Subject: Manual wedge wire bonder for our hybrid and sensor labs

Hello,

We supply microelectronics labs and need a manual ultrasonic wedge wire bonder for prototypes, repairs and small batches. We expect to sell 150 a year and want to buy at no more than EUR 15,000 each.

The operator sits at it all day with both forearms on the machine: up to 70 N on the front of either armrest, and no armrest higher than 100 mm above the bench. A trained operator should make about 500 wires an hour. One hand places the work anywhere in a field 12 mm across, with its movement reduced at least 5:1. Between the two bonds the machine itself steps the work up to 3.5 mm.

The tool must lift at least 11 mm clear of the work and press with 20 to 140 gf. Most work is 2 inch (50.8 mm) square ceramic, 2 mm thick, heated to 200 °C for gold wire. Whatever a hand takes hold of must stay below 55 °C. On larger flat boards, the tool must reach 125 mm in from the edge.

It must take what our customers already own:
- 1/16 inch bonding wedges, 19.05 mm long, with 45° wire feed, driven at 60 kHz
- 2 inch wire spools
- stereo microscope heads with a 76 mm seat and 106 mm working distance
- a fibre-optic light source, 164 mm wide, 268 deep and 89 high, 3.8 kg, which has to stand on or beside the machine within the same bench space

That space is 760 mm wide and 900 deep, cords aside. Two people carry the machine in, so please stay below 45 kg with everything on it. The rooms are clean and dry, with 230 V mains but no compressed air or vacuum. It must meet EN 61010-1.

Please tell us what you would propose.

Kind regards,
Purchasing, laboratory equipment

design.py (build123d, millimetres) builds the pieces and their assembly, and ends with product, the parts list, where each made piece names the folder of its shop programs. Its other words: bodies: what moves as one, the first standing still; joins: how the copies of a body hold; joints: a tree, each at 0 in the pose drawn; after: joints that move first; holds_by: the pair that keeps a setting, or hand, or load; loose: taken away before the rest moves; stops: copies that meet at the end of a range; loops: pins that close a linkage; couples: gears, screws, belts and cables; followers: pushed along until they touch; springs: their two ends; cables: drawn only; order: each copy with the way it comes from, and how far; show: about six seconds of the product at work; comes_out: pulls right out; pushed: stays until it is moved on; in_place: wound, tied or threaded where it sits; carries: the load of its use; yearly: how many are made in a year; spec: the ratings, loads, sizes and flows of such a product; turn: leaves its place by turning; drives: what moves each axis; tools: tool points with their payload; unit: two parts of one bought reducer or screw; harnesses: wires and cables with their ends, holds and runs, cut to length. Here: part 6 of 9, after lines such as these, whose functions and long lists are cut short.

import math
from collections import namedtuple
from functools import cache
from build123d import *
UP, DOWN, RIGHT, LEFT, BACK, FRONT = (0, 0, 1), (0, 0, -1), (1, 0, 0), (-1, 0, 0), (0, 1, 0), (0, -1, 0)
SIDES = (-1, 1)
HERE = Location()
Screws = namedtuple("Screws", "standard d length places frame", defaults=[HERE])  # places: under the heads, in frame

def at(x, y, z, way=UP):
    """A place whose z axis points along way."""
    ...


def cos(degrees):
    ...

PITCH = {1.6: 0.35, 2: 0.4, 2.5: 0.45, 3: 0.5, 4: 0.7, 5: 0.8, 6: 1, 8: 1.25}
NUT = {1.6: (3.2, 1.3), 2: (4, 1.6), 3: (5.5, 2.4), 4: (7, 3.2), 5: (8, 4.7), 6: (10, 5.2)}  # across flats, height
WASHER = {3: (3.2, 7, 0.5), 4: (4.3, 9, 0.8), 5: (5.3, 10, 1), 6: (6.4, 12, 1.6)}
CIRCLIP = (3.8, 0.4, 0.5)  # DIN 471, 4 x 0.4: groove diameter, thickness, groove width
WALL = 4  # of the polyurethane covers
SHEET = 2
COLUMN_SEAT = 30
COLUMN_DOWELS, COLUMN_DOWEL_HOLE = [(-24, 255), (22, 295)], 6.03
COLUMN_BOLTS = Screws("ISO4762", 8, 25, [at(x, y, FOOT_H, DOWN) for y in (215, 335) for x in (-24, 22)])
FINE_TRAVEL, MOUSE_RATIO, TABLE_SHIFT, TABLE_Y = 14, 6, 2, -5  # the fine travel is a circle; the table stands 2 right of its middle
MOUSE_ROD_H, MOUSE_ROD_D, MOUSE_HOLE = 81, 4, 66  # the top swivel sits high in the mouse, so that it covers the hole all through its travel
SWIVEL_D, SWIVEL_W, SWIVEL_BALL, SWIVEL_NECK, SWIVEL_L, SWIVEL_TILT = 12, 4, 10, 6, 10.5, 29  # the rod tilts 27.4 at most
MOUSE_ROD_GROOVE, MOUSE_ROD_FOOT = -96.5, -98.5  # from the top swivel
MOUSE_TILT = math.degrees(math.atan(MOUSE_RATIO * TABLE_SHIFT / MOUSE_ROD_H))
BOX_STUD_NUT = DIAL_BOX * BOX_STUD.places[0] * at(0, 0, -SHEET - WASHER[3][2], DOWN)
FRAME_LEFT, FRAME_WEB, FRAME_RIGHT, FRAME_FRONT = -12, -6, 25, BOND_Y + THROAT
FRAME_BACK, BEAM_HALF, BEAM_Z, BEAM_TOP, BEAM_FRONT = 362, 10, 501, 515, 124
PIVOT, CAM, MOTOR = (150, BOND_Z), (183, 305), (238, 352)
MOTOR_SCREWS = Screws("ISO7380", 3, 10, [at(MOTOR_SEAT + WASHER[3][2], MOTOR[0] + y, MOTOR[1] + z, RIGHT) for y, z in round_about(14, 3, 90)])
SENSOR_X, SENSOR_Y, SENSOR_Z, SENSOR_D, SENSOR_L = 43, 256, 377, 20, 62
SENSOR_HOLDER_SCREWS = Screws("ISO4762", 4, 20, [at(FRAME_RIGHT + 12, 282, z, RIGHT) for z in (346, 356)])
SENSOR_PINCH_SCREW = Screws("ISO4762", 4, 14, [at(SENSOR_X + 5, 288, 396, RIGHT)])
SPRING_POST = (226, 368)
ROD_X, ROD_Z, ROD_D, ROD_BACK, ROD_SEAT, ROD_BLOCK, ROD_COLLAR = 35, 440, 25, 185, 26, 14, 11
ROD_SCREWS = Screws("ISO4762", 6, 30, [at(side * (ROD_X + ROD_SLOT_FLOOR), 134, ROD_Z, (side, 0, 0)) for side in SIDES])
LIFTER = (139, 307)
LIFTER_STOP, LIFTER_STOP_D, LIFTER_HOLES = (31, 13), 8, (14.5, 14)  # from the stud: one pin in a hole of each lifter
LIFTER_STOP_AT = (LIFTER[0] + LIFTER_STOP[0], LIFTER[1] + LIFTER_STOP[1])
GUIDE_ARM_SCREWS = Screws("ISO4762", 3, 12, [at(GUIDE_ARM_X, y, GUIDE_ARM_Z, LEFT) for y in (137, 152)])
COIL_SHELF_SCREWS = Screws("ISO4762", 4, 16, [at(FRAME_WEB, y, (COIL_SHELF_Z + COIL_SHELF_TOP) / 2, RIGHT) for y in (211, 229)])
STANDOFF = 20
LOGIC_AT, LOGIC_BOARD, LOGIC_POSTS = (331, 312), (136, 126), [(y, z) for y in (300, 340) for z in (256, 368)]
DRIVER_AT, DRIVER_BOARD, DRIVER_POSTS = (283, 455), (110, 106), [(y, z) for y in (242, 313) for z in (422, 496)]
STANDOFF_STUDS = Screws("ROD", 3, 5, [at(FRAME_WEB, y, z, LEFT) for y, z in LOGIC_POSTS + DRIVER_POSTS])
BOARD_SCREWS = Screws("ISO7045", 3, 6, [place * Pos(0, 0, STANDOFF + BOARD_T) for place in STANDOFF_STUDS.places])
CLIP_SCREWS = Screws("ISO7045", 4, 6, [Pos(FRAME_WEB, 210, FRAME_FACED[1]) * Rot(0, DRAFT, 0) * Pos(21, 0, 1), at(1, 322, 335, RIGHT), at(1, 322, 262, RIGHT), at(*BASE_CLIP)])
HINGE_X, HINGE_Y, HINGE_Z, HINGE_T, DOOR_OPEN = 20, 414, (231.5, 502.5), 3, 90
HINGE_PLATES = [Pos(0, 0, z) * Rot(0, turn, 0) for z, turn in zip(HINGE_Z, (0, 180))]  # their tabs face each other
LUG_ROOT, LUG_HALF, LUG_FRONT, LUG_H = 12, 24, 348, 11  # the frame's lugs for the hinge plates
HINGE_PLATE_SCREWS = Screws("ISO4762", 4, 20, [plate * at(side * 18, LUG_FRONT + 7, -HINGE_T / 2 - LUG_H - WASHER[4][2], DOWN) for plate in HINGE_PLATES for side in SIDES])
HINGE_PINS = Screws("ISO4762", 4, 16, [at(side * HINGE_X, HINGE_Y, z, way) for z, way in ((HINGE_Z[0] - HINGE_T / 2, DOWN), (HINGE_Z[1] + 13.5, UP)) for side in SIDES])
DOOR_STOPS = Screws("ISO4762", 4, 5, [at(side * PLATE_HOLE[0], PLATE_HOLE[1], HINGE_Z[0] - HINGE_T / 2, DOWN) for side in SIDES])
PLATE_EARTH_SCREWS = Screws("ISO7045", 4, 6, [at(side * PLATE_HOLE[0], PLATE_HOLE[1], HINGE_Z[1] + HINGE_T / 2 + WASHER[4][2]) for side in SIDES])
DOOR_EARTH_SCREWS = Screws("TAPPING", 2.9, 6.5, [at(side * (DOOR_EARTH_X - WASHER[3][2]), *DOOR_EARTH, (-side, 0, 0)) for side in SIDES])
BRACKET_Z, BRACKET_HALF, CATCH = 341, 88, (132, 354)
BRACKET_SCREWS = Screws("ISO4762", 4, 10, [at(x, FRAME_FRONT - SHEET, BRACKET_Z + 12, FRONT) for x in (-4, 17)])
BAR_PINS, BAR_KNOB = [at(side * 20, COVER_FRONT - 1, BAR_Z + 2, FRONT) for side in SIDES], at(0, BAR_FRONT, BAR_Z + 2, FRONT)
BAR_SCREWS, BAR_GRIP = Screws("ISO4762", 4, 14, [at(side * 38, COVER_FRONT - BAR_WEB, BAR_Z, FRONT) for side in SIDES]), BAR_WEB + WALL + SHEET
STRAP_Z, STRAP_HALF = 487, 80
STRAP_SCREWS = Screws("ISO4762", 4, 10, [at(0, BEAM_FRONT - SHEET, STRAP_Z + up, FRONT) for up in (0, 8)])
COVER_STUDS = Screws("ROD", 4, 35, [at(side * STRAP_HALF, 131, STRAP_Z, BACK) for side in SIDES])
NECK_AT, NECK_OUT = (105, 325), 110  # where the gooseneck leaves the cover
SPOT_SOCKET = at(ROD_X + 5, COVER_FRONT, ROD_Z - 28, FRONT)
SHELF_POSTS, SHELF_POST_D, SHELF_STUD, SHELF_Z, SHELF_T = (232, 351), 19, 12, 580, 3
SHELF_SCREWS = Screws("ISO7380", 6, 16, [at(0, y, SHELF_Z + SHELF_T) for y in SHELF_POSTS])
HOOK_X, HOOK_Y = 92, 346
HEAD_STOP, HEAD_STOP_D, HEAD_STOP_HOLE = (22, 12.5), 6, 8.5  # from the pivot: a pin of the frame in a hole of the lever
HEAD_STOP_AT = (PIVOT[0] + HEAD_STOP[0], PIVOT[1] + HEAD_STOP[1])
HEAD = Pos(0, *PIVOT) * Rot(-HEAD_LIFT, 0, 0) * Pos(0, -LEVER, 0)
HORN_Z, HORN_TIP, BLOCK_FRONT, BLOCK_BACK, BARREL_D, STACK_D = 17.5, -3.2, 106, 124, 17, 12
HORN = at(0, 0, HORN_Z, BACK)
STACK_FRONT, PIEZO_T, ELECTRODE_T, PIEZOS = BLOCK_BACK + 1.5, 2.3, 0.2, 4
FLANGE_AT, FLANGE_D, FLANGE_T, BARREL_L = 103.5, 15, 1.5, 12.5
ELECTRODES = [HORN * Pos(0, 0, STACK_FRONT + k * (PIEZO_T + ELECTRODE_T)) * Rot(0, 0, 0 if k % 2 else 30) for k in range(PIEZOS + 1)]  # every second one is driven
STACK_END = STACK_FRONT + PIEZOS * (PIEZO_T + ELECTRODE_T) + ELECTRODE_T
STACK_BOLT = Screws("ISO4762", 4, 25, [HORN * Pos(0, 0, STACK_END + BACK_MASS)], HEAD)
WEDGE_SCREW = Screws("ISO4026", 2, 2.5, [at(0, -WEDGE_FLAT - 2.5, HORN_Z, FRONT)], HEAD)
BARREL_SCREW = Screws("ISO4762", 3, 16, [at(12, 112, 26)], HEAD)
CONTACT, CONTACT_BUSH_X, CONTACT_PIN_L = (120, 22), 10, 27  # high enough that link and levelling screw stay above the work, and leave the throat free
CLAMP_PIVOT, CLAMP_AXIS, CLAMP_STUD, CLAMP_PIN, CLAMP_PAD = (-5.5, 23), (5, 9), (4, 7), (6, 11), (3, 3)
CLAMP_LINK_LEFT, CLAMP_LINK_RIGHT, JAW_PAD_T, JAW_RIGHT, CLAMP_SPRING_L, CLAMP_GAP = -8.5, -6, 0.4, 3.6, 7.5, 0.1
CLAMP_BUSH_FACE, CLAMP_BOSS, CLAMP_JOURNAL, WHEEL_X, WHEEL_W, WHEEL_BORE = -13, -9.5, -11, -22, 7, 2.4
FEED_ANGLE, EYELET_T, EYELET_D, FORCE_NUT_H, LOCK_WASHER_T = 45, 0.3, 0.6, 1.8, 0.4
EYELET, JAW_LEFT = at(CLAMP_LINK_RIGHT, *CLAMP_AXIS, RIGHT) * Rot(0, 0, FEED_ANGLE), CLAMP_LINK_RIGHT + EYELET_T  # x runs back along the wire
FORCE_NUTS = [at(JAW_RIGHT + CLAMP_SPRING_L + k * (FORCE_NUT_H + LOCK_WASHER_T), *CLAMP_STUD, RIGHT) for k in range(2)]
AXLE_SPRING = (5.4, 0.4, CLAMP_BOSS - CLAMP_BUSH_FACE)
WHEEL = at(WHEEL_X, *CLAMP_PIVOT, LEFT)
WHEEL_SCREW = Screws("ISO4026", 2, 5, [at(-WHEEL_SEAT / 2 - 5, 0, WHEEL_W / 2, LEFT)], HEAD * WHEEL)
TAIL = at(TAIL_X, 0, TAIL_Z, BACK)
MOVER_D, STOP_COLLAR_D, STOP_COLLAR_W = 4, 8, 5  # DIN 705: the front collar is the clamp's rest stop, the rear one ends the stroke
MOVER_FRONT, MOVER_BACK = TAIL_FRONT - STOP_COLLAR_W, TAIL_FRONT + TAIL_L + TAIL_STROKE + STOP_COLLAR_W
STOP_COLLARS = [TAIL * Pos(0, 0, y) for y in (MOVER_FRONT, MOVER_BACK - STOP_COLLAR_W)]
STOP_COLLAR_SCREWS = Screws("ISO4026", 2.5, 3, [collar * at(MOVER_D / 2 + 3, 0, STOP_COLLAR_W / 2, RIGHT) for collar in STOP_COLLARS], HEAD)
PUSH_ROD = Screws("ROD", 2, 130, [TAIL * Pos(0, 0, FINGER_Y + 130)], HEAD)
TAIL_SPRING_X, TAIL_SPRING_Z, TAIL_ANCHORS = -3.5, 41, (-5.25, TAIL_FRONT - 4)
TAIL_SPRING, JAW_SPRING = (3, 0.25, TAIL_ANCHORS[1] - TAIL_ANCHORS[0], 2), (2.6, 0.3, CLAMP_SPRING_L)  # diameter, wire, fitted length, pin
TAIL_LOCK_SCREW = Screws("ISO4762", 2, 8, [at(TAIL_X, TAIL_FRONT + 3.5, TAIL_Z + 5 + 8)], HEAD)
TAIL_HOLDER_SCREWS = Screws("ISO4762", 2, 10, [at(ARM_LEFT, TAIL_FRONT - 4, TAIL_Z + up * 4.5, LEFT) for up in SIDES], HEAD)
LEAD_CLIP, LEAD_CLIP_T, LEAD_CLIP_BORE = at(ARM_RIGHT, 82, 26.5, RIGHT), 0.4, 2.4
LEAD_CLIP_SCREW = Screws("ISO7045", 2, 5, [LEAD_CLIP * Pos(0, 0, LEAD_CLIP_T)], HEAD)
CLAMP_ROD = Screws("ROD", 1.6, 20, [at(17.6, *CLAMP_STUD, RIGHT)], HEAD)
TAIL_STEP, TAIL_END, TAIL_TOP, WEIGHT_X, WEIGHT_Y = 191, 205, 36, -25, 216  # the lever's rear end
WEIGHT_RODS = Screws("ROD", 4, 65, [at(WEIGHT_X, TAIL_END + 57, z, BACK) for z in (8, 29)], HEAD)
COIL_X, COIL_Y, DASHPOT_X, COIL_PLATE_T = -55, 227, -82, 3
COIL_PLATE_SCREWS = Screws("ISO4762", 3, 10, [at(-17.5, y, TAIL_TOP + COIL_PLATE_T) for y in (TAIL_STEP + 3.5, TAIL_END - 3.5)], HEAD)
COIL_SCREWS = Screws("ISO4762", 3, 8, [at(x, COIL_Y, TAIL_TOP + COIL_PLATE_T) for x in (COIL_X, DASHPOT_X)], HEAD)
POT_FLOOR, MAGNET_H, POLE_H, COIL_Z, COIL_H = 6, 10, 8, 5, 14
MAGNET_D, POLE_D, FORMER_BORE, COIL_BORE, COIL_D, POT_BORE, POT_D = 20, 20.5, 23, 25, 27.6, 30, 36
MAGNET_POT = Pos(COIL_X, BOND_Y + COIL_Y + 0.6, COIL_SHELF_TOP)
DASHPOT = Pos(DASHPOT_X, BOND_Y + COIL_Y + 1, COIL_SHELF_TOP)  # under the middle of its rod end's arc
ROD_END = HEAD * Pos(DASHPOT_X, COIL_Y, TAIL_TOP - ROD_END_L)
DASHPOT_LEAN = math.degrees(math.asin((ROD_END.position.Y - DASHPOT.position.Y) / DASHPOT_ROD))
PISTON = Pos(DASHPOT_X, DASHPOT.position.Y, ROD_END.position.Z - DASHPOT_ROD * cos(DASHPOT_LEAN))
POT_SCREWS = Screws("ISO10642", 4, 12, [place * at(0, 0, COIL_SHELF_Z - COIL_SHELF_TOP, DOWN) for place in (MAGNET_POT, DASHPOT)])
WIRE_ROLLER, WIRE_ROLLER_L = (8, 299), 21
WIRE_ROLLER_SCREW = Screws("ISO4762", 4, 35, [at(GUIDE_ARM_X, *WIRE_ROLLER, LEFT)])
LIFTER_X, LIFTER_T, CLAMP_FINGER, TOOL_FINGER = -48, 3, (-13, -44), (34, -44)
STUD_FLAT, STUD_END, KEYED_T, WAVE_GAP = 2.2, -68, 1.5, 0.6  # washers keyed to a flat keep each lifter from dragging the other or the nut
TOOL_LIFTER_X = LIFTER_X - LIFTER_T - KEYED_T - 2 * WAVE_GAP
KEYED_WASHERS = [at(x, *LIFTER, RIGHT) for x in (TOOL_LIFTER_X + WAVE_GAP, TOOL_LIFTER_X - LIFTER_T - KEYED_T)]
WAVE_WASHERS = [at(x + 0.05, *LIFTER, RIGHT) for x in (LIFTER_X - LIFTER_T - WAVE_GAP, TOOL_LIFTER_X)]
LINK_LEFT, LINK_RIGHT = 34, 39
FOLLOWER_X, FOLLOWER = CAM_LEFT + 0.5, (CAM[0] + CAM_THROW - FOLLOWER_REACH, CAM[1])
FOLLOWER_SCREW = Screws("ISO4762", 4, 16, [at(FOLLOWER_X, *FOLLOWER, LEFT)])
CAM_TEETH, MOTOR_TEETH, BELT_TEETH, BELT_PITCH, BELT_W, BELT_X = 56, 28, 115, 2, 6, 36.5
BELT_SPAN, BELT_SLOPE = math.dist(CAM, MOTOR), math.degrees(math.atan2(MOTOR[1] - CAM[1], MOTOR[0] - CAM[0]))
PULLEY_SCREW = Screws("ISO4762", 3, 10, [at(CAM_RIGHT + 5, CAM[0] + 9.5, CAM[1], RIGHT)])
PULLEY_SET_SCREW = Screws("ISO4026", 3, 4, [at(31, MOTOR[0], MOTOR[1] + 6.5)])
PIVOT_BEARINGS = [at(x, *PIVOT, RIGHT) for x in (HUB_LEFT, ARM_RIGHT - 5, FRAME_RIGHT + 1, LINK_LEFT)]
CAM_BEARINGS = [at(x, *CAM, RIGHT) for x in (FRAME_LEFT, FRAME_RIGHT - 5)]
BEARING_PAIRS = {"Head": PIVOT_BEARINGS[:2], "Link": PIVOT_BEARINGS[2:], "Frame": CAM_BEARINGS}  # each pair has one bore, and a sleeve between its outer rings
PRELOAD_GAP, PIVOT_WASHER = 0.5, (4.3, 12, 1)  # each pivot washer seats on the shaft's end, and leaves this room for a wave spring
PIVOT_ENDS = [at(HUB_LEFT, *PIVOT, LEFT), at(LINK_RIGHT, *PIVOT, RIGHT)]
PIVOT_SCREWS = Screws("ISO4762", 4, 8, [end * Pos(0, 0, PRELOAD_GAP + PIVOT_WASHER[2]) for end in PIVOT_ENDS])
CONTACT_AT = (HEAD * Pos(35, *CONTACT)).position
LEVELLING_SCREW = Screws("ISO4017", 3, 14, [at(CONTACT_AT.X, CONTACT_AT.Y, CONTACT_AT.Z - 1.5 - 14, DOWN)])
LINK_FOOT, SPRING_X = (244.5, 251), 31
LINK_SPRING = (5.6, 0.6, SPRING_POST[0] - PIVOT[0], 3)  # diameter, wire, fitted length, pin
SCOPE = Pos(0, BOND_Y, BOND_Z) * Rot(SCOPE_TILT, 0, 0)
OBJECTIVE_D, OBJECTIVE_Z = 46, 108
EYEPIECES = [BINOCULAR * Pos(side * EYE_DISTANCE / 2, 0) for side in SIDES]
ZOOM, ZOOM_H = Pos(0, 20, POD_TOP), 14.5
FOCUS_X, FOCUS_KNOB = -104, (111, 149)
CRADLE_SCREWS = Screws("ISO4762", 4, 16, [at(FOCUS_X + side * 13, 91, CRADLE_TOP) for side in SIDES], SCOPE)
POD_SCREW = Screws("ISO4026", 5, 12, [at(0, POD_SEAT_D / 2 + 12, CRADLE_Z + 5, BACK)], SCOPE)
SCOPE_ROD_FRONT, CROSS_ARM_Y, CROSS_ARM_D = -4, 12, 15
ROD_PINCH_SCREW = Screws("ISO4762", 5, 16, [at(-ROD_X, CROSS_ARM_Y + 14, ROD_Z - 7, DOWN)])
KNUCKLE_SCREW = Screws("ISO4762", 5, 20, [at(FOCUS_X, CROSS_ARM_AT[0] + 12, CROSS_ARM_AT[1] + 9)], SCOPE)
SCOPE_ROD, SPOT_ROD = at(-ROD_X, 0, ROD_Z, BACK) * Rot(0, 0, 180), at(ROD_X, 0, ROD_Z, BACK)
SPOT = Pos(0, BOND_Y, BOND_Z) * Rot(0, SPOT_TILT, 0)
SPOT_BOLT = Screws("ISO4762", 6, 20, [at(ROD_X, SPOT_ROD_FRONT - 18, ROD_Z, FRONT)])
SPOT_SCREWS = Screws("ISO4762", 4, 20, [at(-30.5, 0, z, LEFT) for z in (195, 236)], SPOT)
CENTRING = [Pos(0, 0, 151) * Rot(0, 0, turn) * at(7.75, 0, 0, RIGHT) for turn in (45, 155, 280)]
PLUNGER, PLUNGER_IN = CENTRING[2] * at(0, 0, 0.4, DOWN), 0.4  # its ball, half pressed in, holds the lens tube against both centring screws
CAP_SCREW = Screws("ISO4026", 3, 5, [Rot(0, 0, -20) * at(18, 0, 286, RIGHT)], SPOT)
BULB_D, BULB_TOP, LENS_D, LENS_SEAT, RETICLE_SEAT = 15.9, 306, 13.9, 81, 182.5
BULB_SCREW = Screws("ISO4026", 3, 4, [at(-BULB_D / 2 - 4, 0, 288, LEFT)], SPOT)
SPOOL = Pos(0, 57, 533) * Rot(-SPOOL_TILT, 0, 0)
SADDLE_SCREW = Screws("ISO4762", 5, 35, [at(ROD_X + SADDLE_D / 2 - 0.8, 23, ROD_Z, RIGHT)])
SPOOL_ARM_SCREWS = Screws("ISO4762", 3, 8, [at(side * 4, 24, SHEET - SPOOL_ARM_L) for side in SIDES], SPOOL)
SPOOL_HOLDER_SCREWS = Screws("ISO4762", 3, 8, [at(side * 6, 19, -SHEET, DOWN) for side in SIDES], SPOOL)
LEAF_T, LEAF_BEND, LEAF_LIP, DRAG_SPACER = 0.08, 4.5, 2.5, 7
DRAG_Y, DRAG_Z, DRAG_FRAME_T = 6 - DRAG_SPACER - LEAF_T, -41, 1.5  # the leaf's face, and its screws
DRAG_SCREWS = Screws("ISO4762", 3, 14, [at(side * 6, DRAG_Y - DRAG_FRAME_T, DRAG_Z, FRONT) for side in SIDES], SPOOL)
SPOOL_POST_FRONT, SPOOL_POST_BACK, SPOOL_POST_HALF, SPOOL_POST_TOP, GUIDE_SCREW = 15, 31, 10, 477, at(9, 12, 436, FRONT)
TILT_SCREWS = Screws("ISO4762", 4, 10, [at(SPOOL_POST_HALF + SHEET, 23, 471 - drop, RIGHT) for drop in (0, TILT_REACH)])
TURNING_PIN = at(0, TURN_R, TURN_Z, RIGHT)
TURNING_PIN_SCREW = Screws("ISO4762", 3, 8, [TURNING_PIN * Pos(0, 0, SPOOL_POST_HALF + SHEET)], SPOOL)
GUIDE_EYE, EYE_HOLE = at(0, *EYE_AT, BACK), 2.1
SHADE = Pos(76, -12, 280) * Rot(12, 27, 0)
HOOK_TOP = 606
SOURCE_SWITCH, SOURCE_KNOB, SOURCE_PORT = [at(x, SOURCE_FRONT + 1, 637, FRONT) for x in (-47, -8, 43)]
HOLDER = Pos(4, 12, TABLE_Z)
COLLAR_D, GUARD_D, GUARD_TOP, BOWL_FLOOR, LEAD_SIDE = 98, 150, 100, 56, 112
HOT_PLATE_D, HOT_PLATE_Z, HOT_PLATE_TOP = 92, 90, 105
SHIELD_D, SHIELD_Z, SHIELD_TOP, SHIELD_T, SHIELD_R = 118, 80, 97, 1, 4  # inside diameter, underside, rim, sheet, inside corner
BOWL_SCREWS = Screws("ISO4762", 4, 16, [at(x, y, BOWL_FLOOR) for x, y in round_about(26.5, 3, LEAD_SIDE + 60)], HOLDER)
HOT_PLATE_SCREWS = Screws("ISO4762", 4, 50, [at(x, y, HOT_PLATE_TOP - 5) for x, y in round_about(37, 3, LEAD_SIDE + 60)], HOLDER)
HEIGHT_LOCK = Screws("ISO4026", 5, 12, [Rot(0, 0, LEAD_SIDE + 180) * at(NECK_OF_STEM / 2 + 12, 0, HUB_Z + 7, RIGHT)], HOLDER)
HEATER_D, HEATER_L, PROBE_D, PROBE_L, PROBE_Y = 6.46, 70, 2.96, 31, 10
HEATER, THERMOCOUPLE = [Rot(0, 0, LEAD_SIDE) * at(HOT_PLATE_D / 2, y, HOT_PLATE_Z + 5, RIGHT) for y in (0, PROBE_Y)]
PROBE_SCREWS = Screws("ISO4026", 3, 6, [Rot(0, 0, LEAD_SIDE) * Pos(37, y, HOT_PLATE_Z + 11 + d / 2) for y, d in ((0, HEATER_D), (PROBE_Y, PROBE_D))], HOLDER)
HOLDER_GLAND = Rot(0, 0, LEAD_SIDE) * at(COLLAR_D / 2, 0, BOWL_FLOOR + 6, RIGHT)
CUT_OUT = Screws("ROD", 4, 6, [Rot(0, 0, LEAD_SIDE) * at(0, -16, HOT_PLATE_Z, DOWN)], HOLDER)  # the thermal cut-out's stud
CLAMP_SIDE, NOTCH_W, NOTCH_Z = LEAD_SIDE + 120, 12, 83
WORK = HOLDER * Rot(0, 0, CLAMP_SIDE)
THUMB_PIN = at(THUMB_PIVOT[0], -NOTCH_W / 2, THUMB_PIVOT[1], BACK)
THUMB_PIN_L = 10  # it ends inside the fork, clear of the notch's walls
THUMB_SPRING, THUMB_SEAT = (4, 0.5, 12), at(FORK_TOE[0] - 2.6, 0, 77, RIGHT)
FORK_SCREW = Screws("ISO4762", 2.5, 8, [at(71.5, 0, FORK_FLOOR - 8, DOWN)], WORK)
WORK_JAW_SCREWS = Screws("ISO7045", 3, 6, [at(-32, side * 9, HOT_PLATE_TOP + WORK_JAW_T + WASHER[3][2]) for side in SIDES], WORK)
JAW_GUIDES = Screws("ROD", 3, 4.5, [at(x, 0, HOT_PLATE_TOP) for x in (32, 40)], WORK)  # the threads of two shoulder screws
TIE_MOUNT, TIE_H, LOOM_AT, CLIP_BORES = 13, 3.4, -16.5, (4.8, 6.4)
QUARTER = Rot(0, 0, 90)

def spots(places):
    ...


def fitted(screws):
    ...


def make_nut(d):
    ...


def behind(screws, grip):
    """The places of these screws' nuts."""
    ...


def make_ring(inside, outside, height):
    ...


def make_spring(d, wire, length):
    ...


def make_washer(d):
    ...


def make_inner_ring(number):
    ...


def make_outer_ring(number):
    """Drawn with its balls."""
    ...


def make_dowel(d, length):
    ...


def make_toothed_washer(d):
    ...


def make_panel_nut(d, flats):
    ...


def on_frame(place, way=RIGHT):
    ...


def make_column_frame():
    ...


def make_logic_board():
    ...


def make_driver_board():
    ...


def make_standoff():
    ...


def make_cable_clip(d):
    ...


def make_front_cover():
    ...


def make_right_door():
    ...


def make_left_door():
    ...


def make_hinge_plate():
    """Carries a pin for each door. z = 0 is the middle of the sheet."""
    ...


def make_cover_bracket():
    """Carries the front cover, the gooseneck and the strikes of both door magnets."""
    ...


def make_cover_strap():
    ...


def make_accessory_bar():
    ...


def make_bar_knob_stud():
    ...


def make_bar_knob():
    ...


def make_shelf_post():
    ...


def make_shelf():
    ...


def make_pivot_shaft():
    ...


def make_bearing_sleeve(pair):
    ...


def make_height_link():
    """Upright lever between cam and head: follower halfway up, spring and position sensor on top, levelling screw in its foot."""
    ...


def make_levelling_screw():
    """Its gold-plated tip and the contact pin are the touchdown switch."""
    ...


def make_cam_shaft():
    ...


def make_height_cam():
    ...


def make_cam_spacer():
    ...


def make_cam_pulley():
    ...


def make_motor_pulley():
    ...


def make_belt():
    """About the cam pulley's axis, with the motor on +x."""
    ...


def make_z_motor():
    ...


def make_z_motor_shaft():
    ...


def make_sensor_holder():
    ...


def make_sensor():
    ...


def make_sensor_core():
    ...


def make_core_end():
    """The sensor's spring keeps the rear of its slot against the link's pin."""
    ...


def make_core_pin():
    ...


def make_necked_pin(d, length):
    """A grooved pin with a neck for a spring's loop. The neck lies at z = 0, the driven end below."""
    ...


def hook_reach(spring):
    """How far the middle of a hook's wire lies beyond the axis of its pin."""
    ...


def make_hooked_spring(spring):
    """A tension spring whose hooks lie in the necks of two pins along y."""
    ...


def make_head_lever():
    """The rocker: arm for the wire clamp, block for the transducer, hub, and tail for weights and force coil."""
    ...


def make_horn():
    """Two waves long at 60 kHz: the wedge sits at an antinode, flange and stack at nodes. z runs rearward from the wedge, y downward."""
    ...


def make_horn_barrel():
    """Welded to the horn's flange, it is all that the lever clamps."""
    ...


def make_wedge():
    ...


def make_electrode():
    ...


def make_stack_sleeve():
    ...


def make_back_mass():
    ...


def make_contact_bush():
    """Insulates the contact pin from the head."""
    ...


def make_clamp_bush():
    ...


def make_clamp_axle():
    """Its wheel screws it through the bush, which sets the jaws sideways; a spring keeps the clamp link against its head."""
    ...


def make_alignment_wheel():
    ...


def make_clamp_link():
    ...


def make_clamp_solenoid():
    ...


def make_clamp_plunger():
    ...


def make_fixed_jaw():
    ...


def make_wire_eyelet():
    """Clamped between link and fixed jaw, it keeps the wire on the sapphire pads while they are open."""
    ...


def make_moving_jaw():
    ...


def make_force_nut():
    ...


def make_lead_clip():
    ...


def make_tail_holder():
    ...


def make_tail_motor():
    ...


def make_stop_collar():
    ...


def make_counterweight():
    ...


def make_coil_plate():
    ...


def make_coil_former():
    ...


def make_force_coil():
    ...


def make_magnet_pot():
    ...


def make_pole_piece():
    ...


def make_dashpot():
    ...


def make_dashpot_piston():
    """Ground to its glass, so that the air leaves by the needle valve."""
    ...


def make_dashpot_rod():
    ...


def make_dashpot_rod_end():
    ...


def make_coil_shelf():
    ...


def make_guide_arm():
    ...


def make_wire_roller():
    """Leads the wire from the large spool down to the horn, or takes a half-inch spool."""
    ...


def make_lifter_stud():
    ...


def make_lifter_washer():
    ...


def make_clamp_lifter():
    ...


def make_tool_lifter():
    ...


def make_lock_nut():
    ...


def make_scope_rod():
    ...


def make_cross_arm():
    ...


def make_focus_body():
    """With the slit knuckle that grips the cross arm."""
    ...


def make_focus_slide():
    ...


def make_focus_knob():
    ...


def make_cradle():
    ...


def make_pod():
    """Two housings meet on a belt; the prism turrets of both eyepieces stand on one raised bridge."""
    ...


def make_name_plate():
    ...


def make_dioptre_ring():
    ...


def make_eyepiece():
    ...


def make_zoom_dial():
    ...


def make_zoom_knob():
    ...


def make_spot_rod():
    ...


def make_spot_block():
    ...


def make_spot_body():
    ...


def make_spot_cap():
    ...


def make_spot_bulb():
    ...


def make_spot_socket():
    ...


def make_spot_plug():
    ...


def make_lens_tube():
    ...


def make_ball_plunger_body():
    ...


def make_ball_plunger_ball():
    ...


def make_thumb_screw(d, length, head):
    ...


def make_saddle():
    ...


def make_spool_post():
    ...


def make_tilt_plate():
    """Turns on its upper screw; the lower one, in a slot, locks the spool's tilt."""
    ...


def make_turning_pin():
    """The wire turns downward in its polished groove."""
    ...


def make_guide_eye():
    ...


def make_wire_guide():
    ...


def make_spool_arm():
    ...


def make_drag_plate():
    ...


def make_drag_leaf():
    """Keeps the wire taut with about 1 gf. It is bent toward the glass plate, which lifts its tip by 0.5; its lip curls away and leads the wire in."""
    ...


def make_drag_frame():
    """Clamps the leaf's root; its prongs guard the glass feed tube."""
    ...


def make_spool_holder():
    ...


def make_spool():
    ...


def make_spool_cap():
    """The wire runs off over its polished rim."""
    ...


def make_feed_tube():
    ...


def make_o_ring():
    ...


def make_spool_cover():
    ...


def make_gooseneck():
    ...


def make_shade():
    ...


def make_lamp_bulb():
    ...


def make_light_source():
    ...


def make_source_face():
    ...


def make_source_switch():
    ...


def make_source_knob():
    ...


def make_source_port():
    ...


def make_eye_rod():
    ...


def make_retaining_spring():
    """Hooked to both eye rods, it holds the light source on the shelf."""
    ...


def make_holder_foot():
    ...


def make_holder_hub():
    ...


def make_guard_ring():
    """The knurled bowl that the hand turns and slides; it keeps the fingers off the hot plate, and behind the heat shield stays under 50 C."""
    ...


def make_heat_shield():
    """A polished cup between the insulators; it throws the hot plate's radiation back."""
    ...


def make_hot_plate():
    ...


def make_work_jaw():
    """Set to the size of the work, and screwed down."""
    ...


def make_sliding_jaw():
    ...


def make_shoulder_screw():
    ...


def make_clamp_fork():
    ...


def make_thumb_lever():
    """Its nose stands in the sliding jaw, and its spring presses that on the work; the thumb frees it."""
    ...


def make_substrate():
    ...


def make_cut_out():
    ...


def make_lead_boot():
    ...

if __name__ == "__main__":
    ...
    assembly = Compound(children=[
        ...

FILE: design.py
        make_column_frame(),  # Column frame-1
        *fitted(COLUMN_BOLTS),  # Column bolt
        *[Pos(x, y, COLUMN_SEAT - 12) * make_dowel(6, 20) for x, y in COLUMN_DOWELS],  # Column dowel
        *[place * make_standoff() for place in STANDOFF_STUDS.places],  # Standoff
        at(FRAME_WEB - STANDOFF, *LOGIC_AT, LEFT) * make_logic_board(),  # Logic board-1
        at(FRAME_WEB - STANDOFF, *DRIVER_AT, LEFT) * make_driver_board(),  # Driver board-1
        *fitted(BOARD_SCREWS),  # Board screw
        *[place * make_cable_clip(CLIP_BORES[0]) for place in CLIP_SCREWS.places[::3]],  # Cable clip
        *[place * make_cable_clip(CLIP_BORES[1]) for place in CLIP_SCREWS.places[1:3]],  # Trunk clip
        *fitted(CLIP_SCREWS),  # Cable clip screw
        make_front_cover(),  # Front cover-1
        make_right_door(),  # Right door-1
        make_left_door(),  # Left door-1
        *[at(side * (BRACKET_HALF + 1), *CATCH, (side, 0, 0)) * make_ring(0, 10, 3) for side in SIDES],  # Door magnet
        *[place * make_hinge_plate() for place in HINGE_PLATES],  # Hinge plate
        *fitted(HINGE_PLATE_SCREWS),  # Hinge plate screw
        *[place * make_washer(4) for place in behind(HINGE_PLATE_SCREWS, 0)],  # Hinge plate washer
        *[place * make_nut(4) for place in behind(HINGE_PLATE_SCREWS, WASHER[4][2] + LUG_H + HINGE_T)],  # Hinge plate nut
        *fitted(HINGE_PINS),  # Hinge pin
        *[Pos(side * HINGE_X, HINGE_Y, z + HINGE_T / 2) * make_nut(4) for z in HINGE_Z for side in SIDES],  # Hinge nut
        *fitted(DOOR_STOPS),  # Door stop
        *fitted(PLATE_EARTH_SCREWS),  # Plate earth screw
        *fitted(DOOR_EARTH_SCREWS),  # Door earth screw
        *[place * Pos(0, 0, -WASHER[3][2]) * make_toothed_washer(3) for place in [*DOOR_EARTH_SCREWS.places, BOX_STUD_NUT]],  # Strap washer
        make_cover_bracket(),  # Cover bracket-1
        *fitted(BRACKET_SCREWS),  # Cover bracket screw
        make_cover_strap(),  # Cover strap-1
        *fitted(STRAP_SCREWS),  # Cover strap screw
        *fitted(COVER_STUDS),  # Cover stud
        *[at(side * STRAP_HALF, y, STRAP_Z, BACK) * make_nut(4) for y in (BEAM_FRONT - SHEET - NUT[4][1], BEAM_FRONT) for side in SIDES],  # Cover nut
        make_accessory_bar(),  # Accessory bar-1
        *fitted(BAR_SCREWS),  # Bar screw
        *[place * make_dowel(5, 24) for place in BAR_PINS],  # Bar pin
        BAR_KNOB * make_bar_knob(),  # Bar knob-1
        BAR_KNOB * make_bar_knob_stud(),  # Bar knob stud-1
        *[Pos(0, y, BEAM_TOP) * make_shelf_post() for y in SHELF_POSTS],  # Shelf post
        make_shelf(),  # Shelf-1
        *fitted(SHELF_SCREWS),  # Shelf screw
        on_frame(PIVOT) * make_pivot_shaft(),  # Pivot shaft-1
        *[place * make_inner_ring("688") for place in PIVOT_BEARINGS + CAM_BEARINGS],  # Bearing inner ring
        *[place * make_outer_ring("688") for place in PIVOT_BEARINGS + CAM_BEARINGS],  # Bearing outer ring
        BEARING_PAIRS["Head"][0] * make_bearing_sleeve("Head"),  # Head sleeve-1
        BEARING_PAIRS["Link"][0] * make_bearing_sleeve("Link"),  # Link sleeve-1
        BEARING_PAIRS["Frame"][0] * make_bearing_sleeve("Frame"),  # Frame sleeve-1
        *[end * make_ring(8.1, 10.6, PRELOAD_GAP) for end in PIVOT_ENDS],  # Preload washer
        *[end * Pos(0, 0, PRELOAD_GAP) * make_ring(*PIVOT_WASHER) for end in PIVOT_ENDS],  # Pivot washer
        *fitted(PIVOT_SCREWS),  # Pivot screw
        make_height_link(),  # Height link-1
        at(FOLLOWER_X, *FOLLOWER, RIGHT) * make_inner_ring("624"),  # Follower inner ring-1
        at(FOLLOWER_X, *FOLLOWER, RIGHT) * make_outer_ring("624"),  # Follower outer ring-1
        *fitted(FOLLOWER_SCREW),  # Follower screw
        at(LINK_RIGHT, *FOLLOWER, RIGHT) * make_nut(4),  # Follower nut-1
        LEVELLING_SCREW.places[0] * make_levelling_screw(),  # Levelling screw-1
        Pos(CONTACT_AT.X, CONTACT_AT.Y, LINK_FOOT[1]) * make_nut(3),  # Levelling nut-1
        at(SPRING_X, PIVOT[0], SPRING_POST[1], LEFT) * make_necked_pin(3, 10),  # Link spring pin-1
        at(SPRING_X, *SPRING_POST, RIGHT) * make_necked_pin(3, 20),  # Spring post-1
        at(SPRING_X, PIVOT[0], SPRING_POST[1], BACK) * QUARTER * Pos(0, 0, -hook_reach(LINK_SPRING)) * make_hooked_spring(LINK_SPRING),  # Link spring-1
        on_frame(CAM) * make_cam_shaft(),  # Cam shaft-1
        at(FRAME_RIGHT, *CAM, RIGHT) * make_cam_spacer(),  # Cam spacer-1
        on_frame(CAM) * make_height_cam(),  # Height cam-1
        on_frame(CAM) * make_cam_pulley(),  # Cam pulley-1
        *fitted(PULLEY_SCREW),  # Pulley screw
        on_frame(MOTOR) * make_z_motor(),  # Z motor-1
        on_frame(MOTOR) * make_z_motor_shaft(),  # Z motor shaft-1
        *[place * Pos(0, 0, -WASHER[3][2]) * make_washer(3) for place in MOTOR_SCREWS.places],  # Z motor washer
        *fitted(MOTOR_SCREWS),  # Z motor screw
        on_frame(MOTOR) * make_motor_pulley(),  # Motor pulley-1
        *fitted(PULLEY_SET_SCREW),  # Pulley set screw
        at(BELT_X, *CAM, RIGHT) * Rot(0, 0, BELT_SLOPE) * make_belt(),  # Belt-1
        make_sensor_holder(),  # Sensor holder-1
        *fitted(SENSOR_HOLDER_SCREWS),  # Sensor holder screw
        *fitted(SENSOR_PINCH_SCREW),  # Sensor pinch screw
        at(SENSOR_X, SENSOR_Y, SENSOR_Z, BACK) * make_sensor(),  # LVDT-1
        at(SENSOR_X, SENSOR_Y, SENSOR_Z, BACK) * make_sensor_core(),  # LVDT core-1
        at(SENSOR_X, PIVOT[0], SENSOR_Z, BACK) * make_core_end(),  # Core end-1
        at(LINK_RIGHT, PIVOT[0], SENSOR_Z, RIGHT) * make_core_pin(),  # Core pin-1
        HEAD * make_head_lever(),  # Head lever-1
        HEAD * at(CONTACT_BUSH_X, *CONTACT, RIGHT) * make_contact_bush(),  # Contact bush-1
        HEAD * at(CONTACT_BUSH_X + 1.5, *CONTACT, RIGHT) * make_dowel(3, CONTACT_PIN_L),  # Contact pin-1
        HEAD * HORN * make_horn(),  # Horn-1
        HEAD * HORN * Pos(0, 0, FLANGE_AT) * make_horn_barrel(),  # Horn barrel-1
        *[HEAD * place * Pos(0, 0, ELECTRODE_T) * make_ring(5.2, STACK_D, PIEZO_T) for place in ELECTRODES[:-1]],  # Piezo ring
        *[HEAD * place * make_electrode() for place in ELECTRODES],  # Electrode
        HEAD * HORN * Pos(0, 0, STACK_FRONT) * make_stack_sleeve(),  # Stack sleeve-1
        HEAD * HORN * Pos(0, 0, STACK_END) * make_back_mass(),  # Back mass-1
        *fitted(STACK_BOLT),  # Stack bolt
        *fitted(BARREL_SCREW),  # Barrel screw
        HEAD * make_wedge(),  # Wedge-1
        *fitted(WEDGE_SCREW),  # Wedge screw
        HEAD * on_frame(CLAMP_PIVOT) * make_clamp_bush(),  # Clamp bush-1
        HEAD * on_frame(CLAMP_PIVOT) * make_clamp_axle(),  # Clamp axle-1
        HEAD * at(CLAMP_BUSH_FACE, *CLAMP_PIVOT, RIGHT) * make_spring(*AXLE_SPRING),  # Axle spring-1
        HEAD * WHEEL * make_alignment_wheel(),  # Alignment wheel-1
        *fitted(WHEEL_SCREW),  # Wheel screw
        HEAD * make_clamp_link(),  # Clamp link-1
        HEAD * on_frame(CLAMP_AXIS) * make_clamp_solenoid(),  # Clamp solenoid-1
        HEAD * on_frame(CLAMP_AXIS) * make_clamp_plunger(),  # Clamp plunger-1
        HEAD * EYELET * make_wire_eyelet(),  # Wire eyelet-1
        HEAD * make_fixed_jaw(),  # Fixed jaw-1
        HEAD * make_moving_jaw(),  # Moving jaw-1
        *[HEAD * on_frame(CLAMP_PAD, way) * make_ring(0, 2, JAW_PAD_T) for way in (LEFT, RIGHT)],  # Jaw pad
        HEAD * at(-2.5, *CLAMP_PIN, RIGHT) * make_dowel(1, 8),  # Jaw pin-1
        *fitted(CLAMP_ROD),  # Jaw stud
        HEAD * at(JAW_RIGHT, *CLAMP_STUD, RIGHT) * make_spring(*JAW_SPRING),  # Jaw spring-1
        *[HEAD * place * make_force_nut() for place in FORCE_NUTS],  # Force nut
        HEAD * FORCE_NUTS[0] * Pos(0, 0, FORCE_NUT_H) * make_ring(1.7, 3.6, LOCK_WASHER_T),  # Force nut washer-1
        HEAD * make_tail_holder(),  # Tail motor holder-1
        *fitted(TAIL_HOLDER_SCREWS),  # Tail holder screw
        *fitted(TAIL_LOCK_SCREW),  # Tail lock screw
        HEAD * TAIL * make_tail_motor(),  # Tail motor-1
        HEAD * TAIL * Pos(0, 0, MOVER_FRONT) * make_ring(2.1, MOVER_D, MOVER_BACK - MOVER_FRONT),  # Tail mover-1
        *[HEAD * place * make_stop_collar() for place in STOP_COLLARS],  # Stop collar
        *fitted(STOP_COLLAR_SCREWS),  # Stop collar screw
        *fitted(PUSH_ROD),  # Push rod
        HEAD * LEAD_CLIP * make_lead_clip(),  # Lead clip-1
        *fitted(LEAD_CLIP_SCREW),  # Lead clip screw
        *[HEAD * TAIL * Pos(0, 0, y) * make_nut(2) for y in (MOVER_FRONT - NUT[2][1], MOVER_BACK)],  # Push rod nut
        HEAD * at(TAIL_SPRING_X, TAIL_ANCHORS[0], TAIL_SPRING_Z, RIGHT) * make_necked_pin(2, 6),  # Clamp spring pin-1
        HEAD * at(TAIL_SPRING_X, TAIL_ANCHORS[1], TAIL_SPRING_Z, RIGHT) * make_necked_pin(2, 12),  # Holder spring pin-1
        HEAD * at(TAIL_SPRING_X, TAIL_ANCHORS[0], TAIL_SPRING_Z, BACK) * QUARTER * Pos(0, 0, -hook_reach(TAIL_SPRING)) * make_hooked_spring(TAIL_SPRING),  # Tail spring-1
        *fitted(WEIGHT_RODS),  # Weight rod
        *[HEAD * at(WEIGHT_X, WEIGHT_Y, place.position.Z, BACK) * make_counterweight() for place in WEIGHT_RODS.places],  # Counterweight
        *[HEAD * at(WEIGHT_X, WEIGHT_Y, place.position.Z, FRONT) * make_nut(4) for place in WEIGHT_RODS.places],  # Weight nut
        HEAD * make_coil_plate(),  # Coil plate-1
        *fitted(COIL_PLATE_SCREWS),  # Coil plate screw
        *fitted(COIL_SCREWS),  # Coil screw
        HEAD * Pos(COIL_X, COIL_Y) * make_coil_former(),  # Coil former-1
        HEAD * Pos(COIL_X, COIL_Y, COIL_Z) * make_force_coil(),  # Force coil-1
        ROD_END * make_dashpot_rod_end(),  # Dashpot rod end-1
        PISTON * Rot(-DASHPOT_LEAN, 0, 0) * make_dashpot_rod(),  # Dashpot rod-1
        PISTON * make_dashpot_piston(),  # Dashpot piston-1
        DASHPOT * make_dashpot(),  # Dashpot-1
        MAGNET_POT * make_magnet_pot(),  # Magnet pot-1

        MAGNET_POT * Pos(0, 0, POT_FLOOR) * make_ring(0, MAGNET_D, MAGNET_H),  # Force magnet-1
        MAGNET_POT * Pos(0, 0, POT_FLOOR + MAGNET_H) * make_pole_piece(),  # Pole piece-1
        *fitted(POT_SCREWS),  # Pot screw
        make_coil_shelf(),  # Coil shelf-1
        *fitted(COIL_SHELF_SCREWS),  # Coil shelf screw
        make_guide_arm(),  # Guide arm-1
        *fitted(GUIDE_ARM_SCREWS),  # Guide arm screw
        at(FRAME_LEFT, *WIRE_ROLLER, RIGHT) * make_wire_roller(),  # Wire roller-1
        *fitted(WIRE_ROLLER_SCREW),  # Wire roller screw
        at(FRAME_LEFT + WIRE_ROLLER_L, *WIRE_ROLLER, RIGHT) * make_nut(4),  # Wire roller nut-1
        on_frame(LIFTER) * make_lifter_stud(),  # Lifter stud-1
        on_frame(LIFTER_STOP_AT, LEFT) * make_dowel(LIFTER_STOP_D, 60),  # Lifter stop-1
        on_frame(HEAD_STOP_AT, LEFT) * make_dowel(HEAD_STOP_D, 20),  # Head stop-1
        at(LIFTER_X - LIFTER_T, *LIFTER, RIGHT) * make_clamp_lifter(),  # Clamp lifter-1
        at(LIFTER_X - LIFTER_T, *LIFTER, RIGHT) * Pos(*CLAMP_FINGER) * make_dowel(3, 45),  # Clamp lifter finger-1
        at(TOOL_LIFTER_X - LIFTER_T, *LIFTER, RIGHT) * make_tool_lifter(),  # Tool lifter-1
        at(TOOL_LIFTER_X - LIFTER_T, *LIFTER, RIGHT) * Pos(*TOOL_FINGER) * make_dowel(4, 40),  # Tool lifter finger-1
        *[place * make_ring(6.4, 12, 0.5) for place in WAVE_WASHERS],  # Lifter wave washer
        *[place * make_lifter_washer() for place in KEYED_WASHERS],  # Lifter washer
        at(TOOL_LIFTER_X - LIFTER_T - KEYED_T, *LIFTER, LEFT) * make_lock_nut(),  # Lifter nut-1
        SCOPE_ROD * make_scope_rod(),  # Microscope rod-1
        SPOT_ROD * make_spot_rod(),  # Spotlight rod-1
        *fitted(ROD_SCREWS),  # Rod screw
        at(-20, CROSS_ARM_Y, ROD_Z, LEFT) * make_cross_arm(),  # Cross arm-1
        *fitted(ROD_PINCH_SCREW),  # Rod pinch screw
        SCOPE * make_focus_body(),  # Focus body-1
        SCOPE * make_focus_slide(),  # Focus slide-1
        SCOPE * at(FOCUS_X - 33.1, *FOCUS_KNOB, LEFT) * make_focus_knob(),  # Focus knob-1
        *fitted(KNUCKLE_SCREW),  # Knuckle screw
        SCOPE * make_cradle(),  # Cradle-1
        *fitted(CRADLE_SCREWS),  # Cradle screw
        *fitted(POD_SCREW),  # Pod screw
        SCOPE * make_pod(),  # Microscope pod-1
        SCOPE * make_name_plate(),  # Pod plate-1
        SCOPE * at(0, 0, OBJECTIVE_Z, DOWN) * make_ring(0, OBJECTIVE_D, 2),  # Objective glass-1
        *[SCOPE * place * make_dioptre_ring() for place in EYEPIECES],  # Dioptre ring
        *[SCOPE * place * make_eyepiece() for place in EYEPIECES],  # Eyepiece
        *[SCOPE * place * Pos(0, 0, -3) * make_ring(0, 17, 1) for place in EYEPIECES],  # Eye lens
        SCOPE * ZOOM * make_zoom_dial(),  # Zoom dial-1
        SCOPE * ZOOM * make_zoom_knob(),  # Zoom knob-1
        SCOPE * ZOOM * Pos(0, 0, ZOOM_H) * make_ring(0, 27, 0.6),  # Zoom cap-1
        SPOT * make_spot_block(),  # Spotlight block-1
        *fitted(SPOT_BOLT),  # Spotlight bolt
        *fitted(SPOT_SCREWS),  # Spotlight screw
        SPOT * make_spot_body(),  # Spotlight body-1
        SPOT * make_spot_cap(),  # Spotlight cap-1
        *fitted(CAP_SCREW),  # Spotlight cap screw
        SPOT * make_spot_bulb(),  # Spotlight bulb-1
        *fitted(BULB_SCREW),  # Bulb screw
        SPOT_SOCKET * make_spot_socket(),  # Spotlight socket-1
        SPOT_SOCKET * Pos(0, 0, -WALL - 2) * make_panel_nut(7, 10),  # Spotlight socket nut-1
        SPOT_SOCKET * make_spot_plug(),  # Spotlight plug-1
        SPOT * make_lens_tube(),  # Lens tube-1
        SPOT * Pos(0, 0, LENS_SEAT - 3) * make_ring(0, LENS_D, 3),  # Spotlight lens-1
        SPOT * Pos(0, 0, RETICLE_SEAT) * make_ring(0, LENS_D, 1.5),  # Target reticle-1
        *[SPOT * place * make_thumb_screw(4, 11, 17) for place in CENTRING[:2]],  # Centring screw
        SPOT * PLUNGER * make_ball_plunger_body(),  # Centring plunger-1
        SPOT * PLUNGER * Pos(0, 0, -PLUNGER_IN) * make_ball_plunger_ball(),  # Plunger ball-1
        SPOT_ROD * make_saddle(),  # Saddle-1
        *fitted(SADDLE_SCREW),  # Saddle screw
        make_spool_post(),  # Spool post-1
        SPOOL * make_tilt_plate(),  # Tilt plate-1
        *fitted(TILT_SCREWS),  # Tilt screw
        SPOOL * TURNING_PIN * make_turning_pin(),  # Turning pin-1
        *fitted(TURNING_PIN_SCREW),  # Turning pin screw
        make_wire_guide(),  # Wire guide-1
        GUIDE_EYE * make_guide_eye(),  # Guide eye-1
        GUIDE_SCREW * Pos(0, 0, -8) * make_thumb_screw(4, 8, 15),  # Guide thumb screw-1
        SPOOL * make_spool_arm(),  # Spool arm-1
        *fitted(SPOOL_ARM_SCREWS),  # Spool arm screw
        SPOOL * make_drag_plate(),  # Drag plate-1
        SPOOL * make_drag_leaf(),  # Drag leaf-1
        SPOOL * make_drag_frame(),  # Drag frame-1
        *[SPOOL * place * Pos(0, 0, -DRAG_SPACER - LEAF_T - DRAG_FRAME_T) * make_ring(3.2, 6, DRAG_SPACER) for place in DRAG_SCREWS.places],  # Drag spacer
        *fitted(DRAG_SCREWS),  # Drag screw
        *[place * make_nut(3) for place in behind(SPOOL_ARM_SCREWS, 2 * SHEET) + behind(DRAG_SCREWS, DRAG_FRAME_T + LEAF_T + DRAG_SPACER + SHEET)],  # Spool arm nut
        SPOOL * make_spool_holder(),  # Spool holder-1
        *fitted(SPOOL_HOLDER_SCREWS),  # Spool holder screw
        SPOOL * make_spool(),  # Wire spool-1
        SPOOL * make_spool_cap(),  # Spool cap-1
        SPOOL * make_feed_tube(),  # Feed tube-1
        *[SPOOL * Pos(0, 0, z) * make_o_ring() for z in (-0.3, 41.25)],  # Feed tube ring
        SPOOL * make_spool_cover(),  # Spool cover-1
        make_gooseneck(),  # Gooseneck-1
        SHADE * make_shade(),  # Lamp shade-1
        SHADE * make_lamp_bulb(),  # Lamp bulb-1
        at(BRACKET_HALF - 1, *NECK_AT, LEFT) * make_panel_nut(8, 11),  # Gooseneck nut-1
        make_light_source(),  # Light source-1
        make_source_face(),  # Light source face-1
        SOURCE_SWITCH * make_source_switch(),  # Light source switch-1
        SOURCE_KNOB * make_source_knob(),  # Light source knob-1
        SOURCE_PORT * make_source_port(),  # Light source port-1
        *[Pos(side * HOOK_X, HOOK_Y, HOOK_TOP) * make_eye_rod() for side in SIDES],  # Eye rod
        *[Pos(side * HOOK_X, HOOK_Y, z) * make_nut(4) for z in (SHELF_Z + SHELF_T, SHELF_Z - NUT[4][1]) for side in SIDES],  # Eye rod nut
        Pos(0, HOOK_Y) * make_retaining_spring(),  # Retaining spring-1
        HOLDER * make_holder_foot(),  # Holder foot-1
        HOLDER * make_holder_hub(),  # Holder hub-1
        *fitted(HEIGHT_LOCK),  # Height lock screw
        HOLDER * make_guard_ring(),  # Guard ring-1
        *fitted(BOWL_SCREWS),  # Guard ring screw
        *[HOLDER * Pos(place.position.X, place.position.Y, BOWL_FLOOR) * make_ring(4.3, 10, SHIELD_Z - BOWL_FLOOR) for place in HOT_PLATE_SCREWS.places],  # Insulator
        HOLDER * make_heat_shield(),  # Heat shield-1
        *[HOLDER * Pos(x, y, SHIELD_Z + SHIELD_T) * make_ring(4.3, 10, HOT_PLATE_Z - SHIELD_Z - SHIELD_T) for x, y, _ in spots(HOT_PLATE_SCREWS.places)],  # Upper insulator
        HOLDER * make_hot_plate(),  # Hot plate-1
        *fitted(HOT_PLATE_SCREWS),  # Hot plate screw
        HOLDER * HEATER * Pos(0, 0, -HEATER_L) * make_ring(0, HEATER_D, HEATER_L),  # Heater-1
        HOLDER * HEATER * make_ring(0, 6, 4),  # Heater head-1
        HOLDER * THERMOCOUPLE * Pos(0, 0, -PROBE_L) * make_ring(0, PROBE_D, PROBE_L),  # Thermocouple-1
        *fitted(PROBE_SCREWS),  # Probe screw
        HOLDER * CUT_OUT.places[0] * make_cut_out(),  # Thermal cut-out-1
        HOLDER * HOLDER_GLAND * make_lead_boot(),  # Lead boot-1
        WORK * Pos(0, 0, HOT_PLATE_TOP) * Rot(0, 0, 180) * make_work_jaw(),  # Work jaw-1
        *[WORK * place * Pos(0, 0, -WASHER[3][2]) * make_washer(3) for place in WORK_JAW_SCREWS.places],  # Work jaw washer
        *fitted(WORK_JAW_SCREWS),  # Work jaw screw
        WORK * Pos(0, 0, HOT_PLATE_TOP) * make_sliding_jaw(),  # Sliding jaw-1
        *[WORK * place * make_shoulder_screw() for place in JAW_GUIDES.places],  # Jaw guide screw
        WORK * make_clamp_fork(),  # Clamp fork-1
        *fitted(FORK_SCREW),  # Fork screw
        WORK * make_thumb_lever(),  # Thumb lever-1
        WORK * THUMB_PIN * Pos(0, 0, (NOTCH_W - THUMB_PIN_L) / 2) * make_dowel(3, THUMB_PIN_L),  # Thumb lever pin-1
        WORK * THUMB_SEAT * make_spring(*THUMB_SPRING),  # Thumb spring-1
        WORK * make_substrate(),  # Substrate-1
    ])


def each(name, count, first=1):
    return [f"{name}-{k}" for k in range(first, first + count)]


def one(*names):
    return [name if name.rpartition("-")[2].isdigit() or name[0] == "@" else f"{name}-1" for name in names]


def made(name, material, finish, **more):
    return {name: {"folder": name.lower().replace(" ", "_"), "material": material, "finish": finish, **more}}


def bought(name, sold_as, material, finish, grams, **more):
    return {name: {"bought": sold_as, "material": material, "finish": finish, "grams": grams, **more}}


def standard(name, part, **more):
    if isinstance(part, Screws):
        more = {"finish": "zinc steel", **more} if part.standard == "ISO4762" else more
        part = f"{part.standard} {'' if part.standard == 'TAPPING' else 'M'}{part.d:g}x{part.length:g}"
    return {name: {"bought": part, **more}}


def thread(male, d, start, end, pitch=None):
    return {"male": male, "d": d, "pitch": pitch or PITCH[d], "from": list(start), "to": list(end)}


def point(frame, x=0, y=0, z=0):
    return [round(v, 4) for v in (frame * Pos(x, y, z)).position]


def heading(frame, way=UP, length=1):
    return [round(v * length, 6) for v in (frame * Pos(*way)).position - frame.position]


def join(a, b, how):
    return [*one(a, b), how]


def put(names, way=None, travel=40, frame=HERE):
    step = {"put": one(*([names] if isinstance(names, str) else names))}
    return {**step, "from": heading(frame, way), "travel": travel} if way else step


def screw_in(name, screws, first=1):
    """One step for each direction that these screws come from."""
    steps = {}
    for copy, place in zip(each(name, len(screws.places), first), screws.places):
        steps.setdefault(tuple(heading(screws.frame * place)), []).append(copy)
    return [put(copies, way, screws.length + 2) for way, copies in steps.items()]


CREAM, PANEL_GREY, FRAME_GREY = "#d6d4c6 paint", "#4a4b4a paint", "#33352f paint"
BLACK, ANODISED, BRIGHT, YELLOW_ZINC = "black paint", "#1e1e20 anodised aluminium", "aluminium", "#c2b27a steel"
ALUMINIUM, CASTING, STAINLESS, RESIN = "aluminium 6061-T6", "aluminium A356", "stainless steel 303", "cast polyurethane"
TURNING_STEEL, SHEET_STEEL, BRASS, ACETAL = "free-cutting steel 11SMnPb30", "steel DC01", "brass C360", "acetal (POM)"

ROLLER_GUIDE = "crossed roller guide 3 x 100"
MICROSWITCH = "subminiature microswitch 20 x 10 x 6.4, 30 V 0.1 A, solder"
Y_DRIVE = "lead screw stepper motor NEMA 17 x 34, 0.26 N m, Tr6 x 1 with anti-backlash nut"
SWIVEL = f"high-misalignment spherical plain bearing 4 x 12 x 10.5, {SWIVEL_TILT} degrees each way, PTFE-lined and free of play"
MOUSE_REACH, FOREARM = MOUSE_RATIO * FINE_TRAVEL / 2, 400
MOUSE_TURNS = [math.degrees(math.asin((side * MOUSE_REACH - MOUSE_RATIO * TABLE_SHIFT) / FOREARM)) for side in (-1, 0, 1)]
ROD_SLIDE = [length - MOUSE_ROD_H / cos(MOUSE_TILT) for length in (MOUSE_ROD_H - 0.1, CIRCLIP[2] - CIRCLIP[1] - MOUSE_ROD_GROOVE - SWIVEL_L / 2)]

COLLET_KNOB, COUNTING_DIAL = "collet knob 12 mm with cap and figure dial 26 mm, 4 mm shaft", "turns-counting dial 22 mm, 4 mm shaft"
SMALL_ROCKER, MAINS_ROCKER = "miniature snap-in rocker 15 x 21, on-off, 24 V 6 A", "lit mains rocker 24 x 29, 2-pole, 250 V 10 A"
THERMOSTAT = "panel temperature controller 75 x 33, 24 V, type K input, relay 8 A, 0 to 250 C"
CLAMPING_KNOB = "fluted clamping knob 20 mm with shouldered M5 stud"
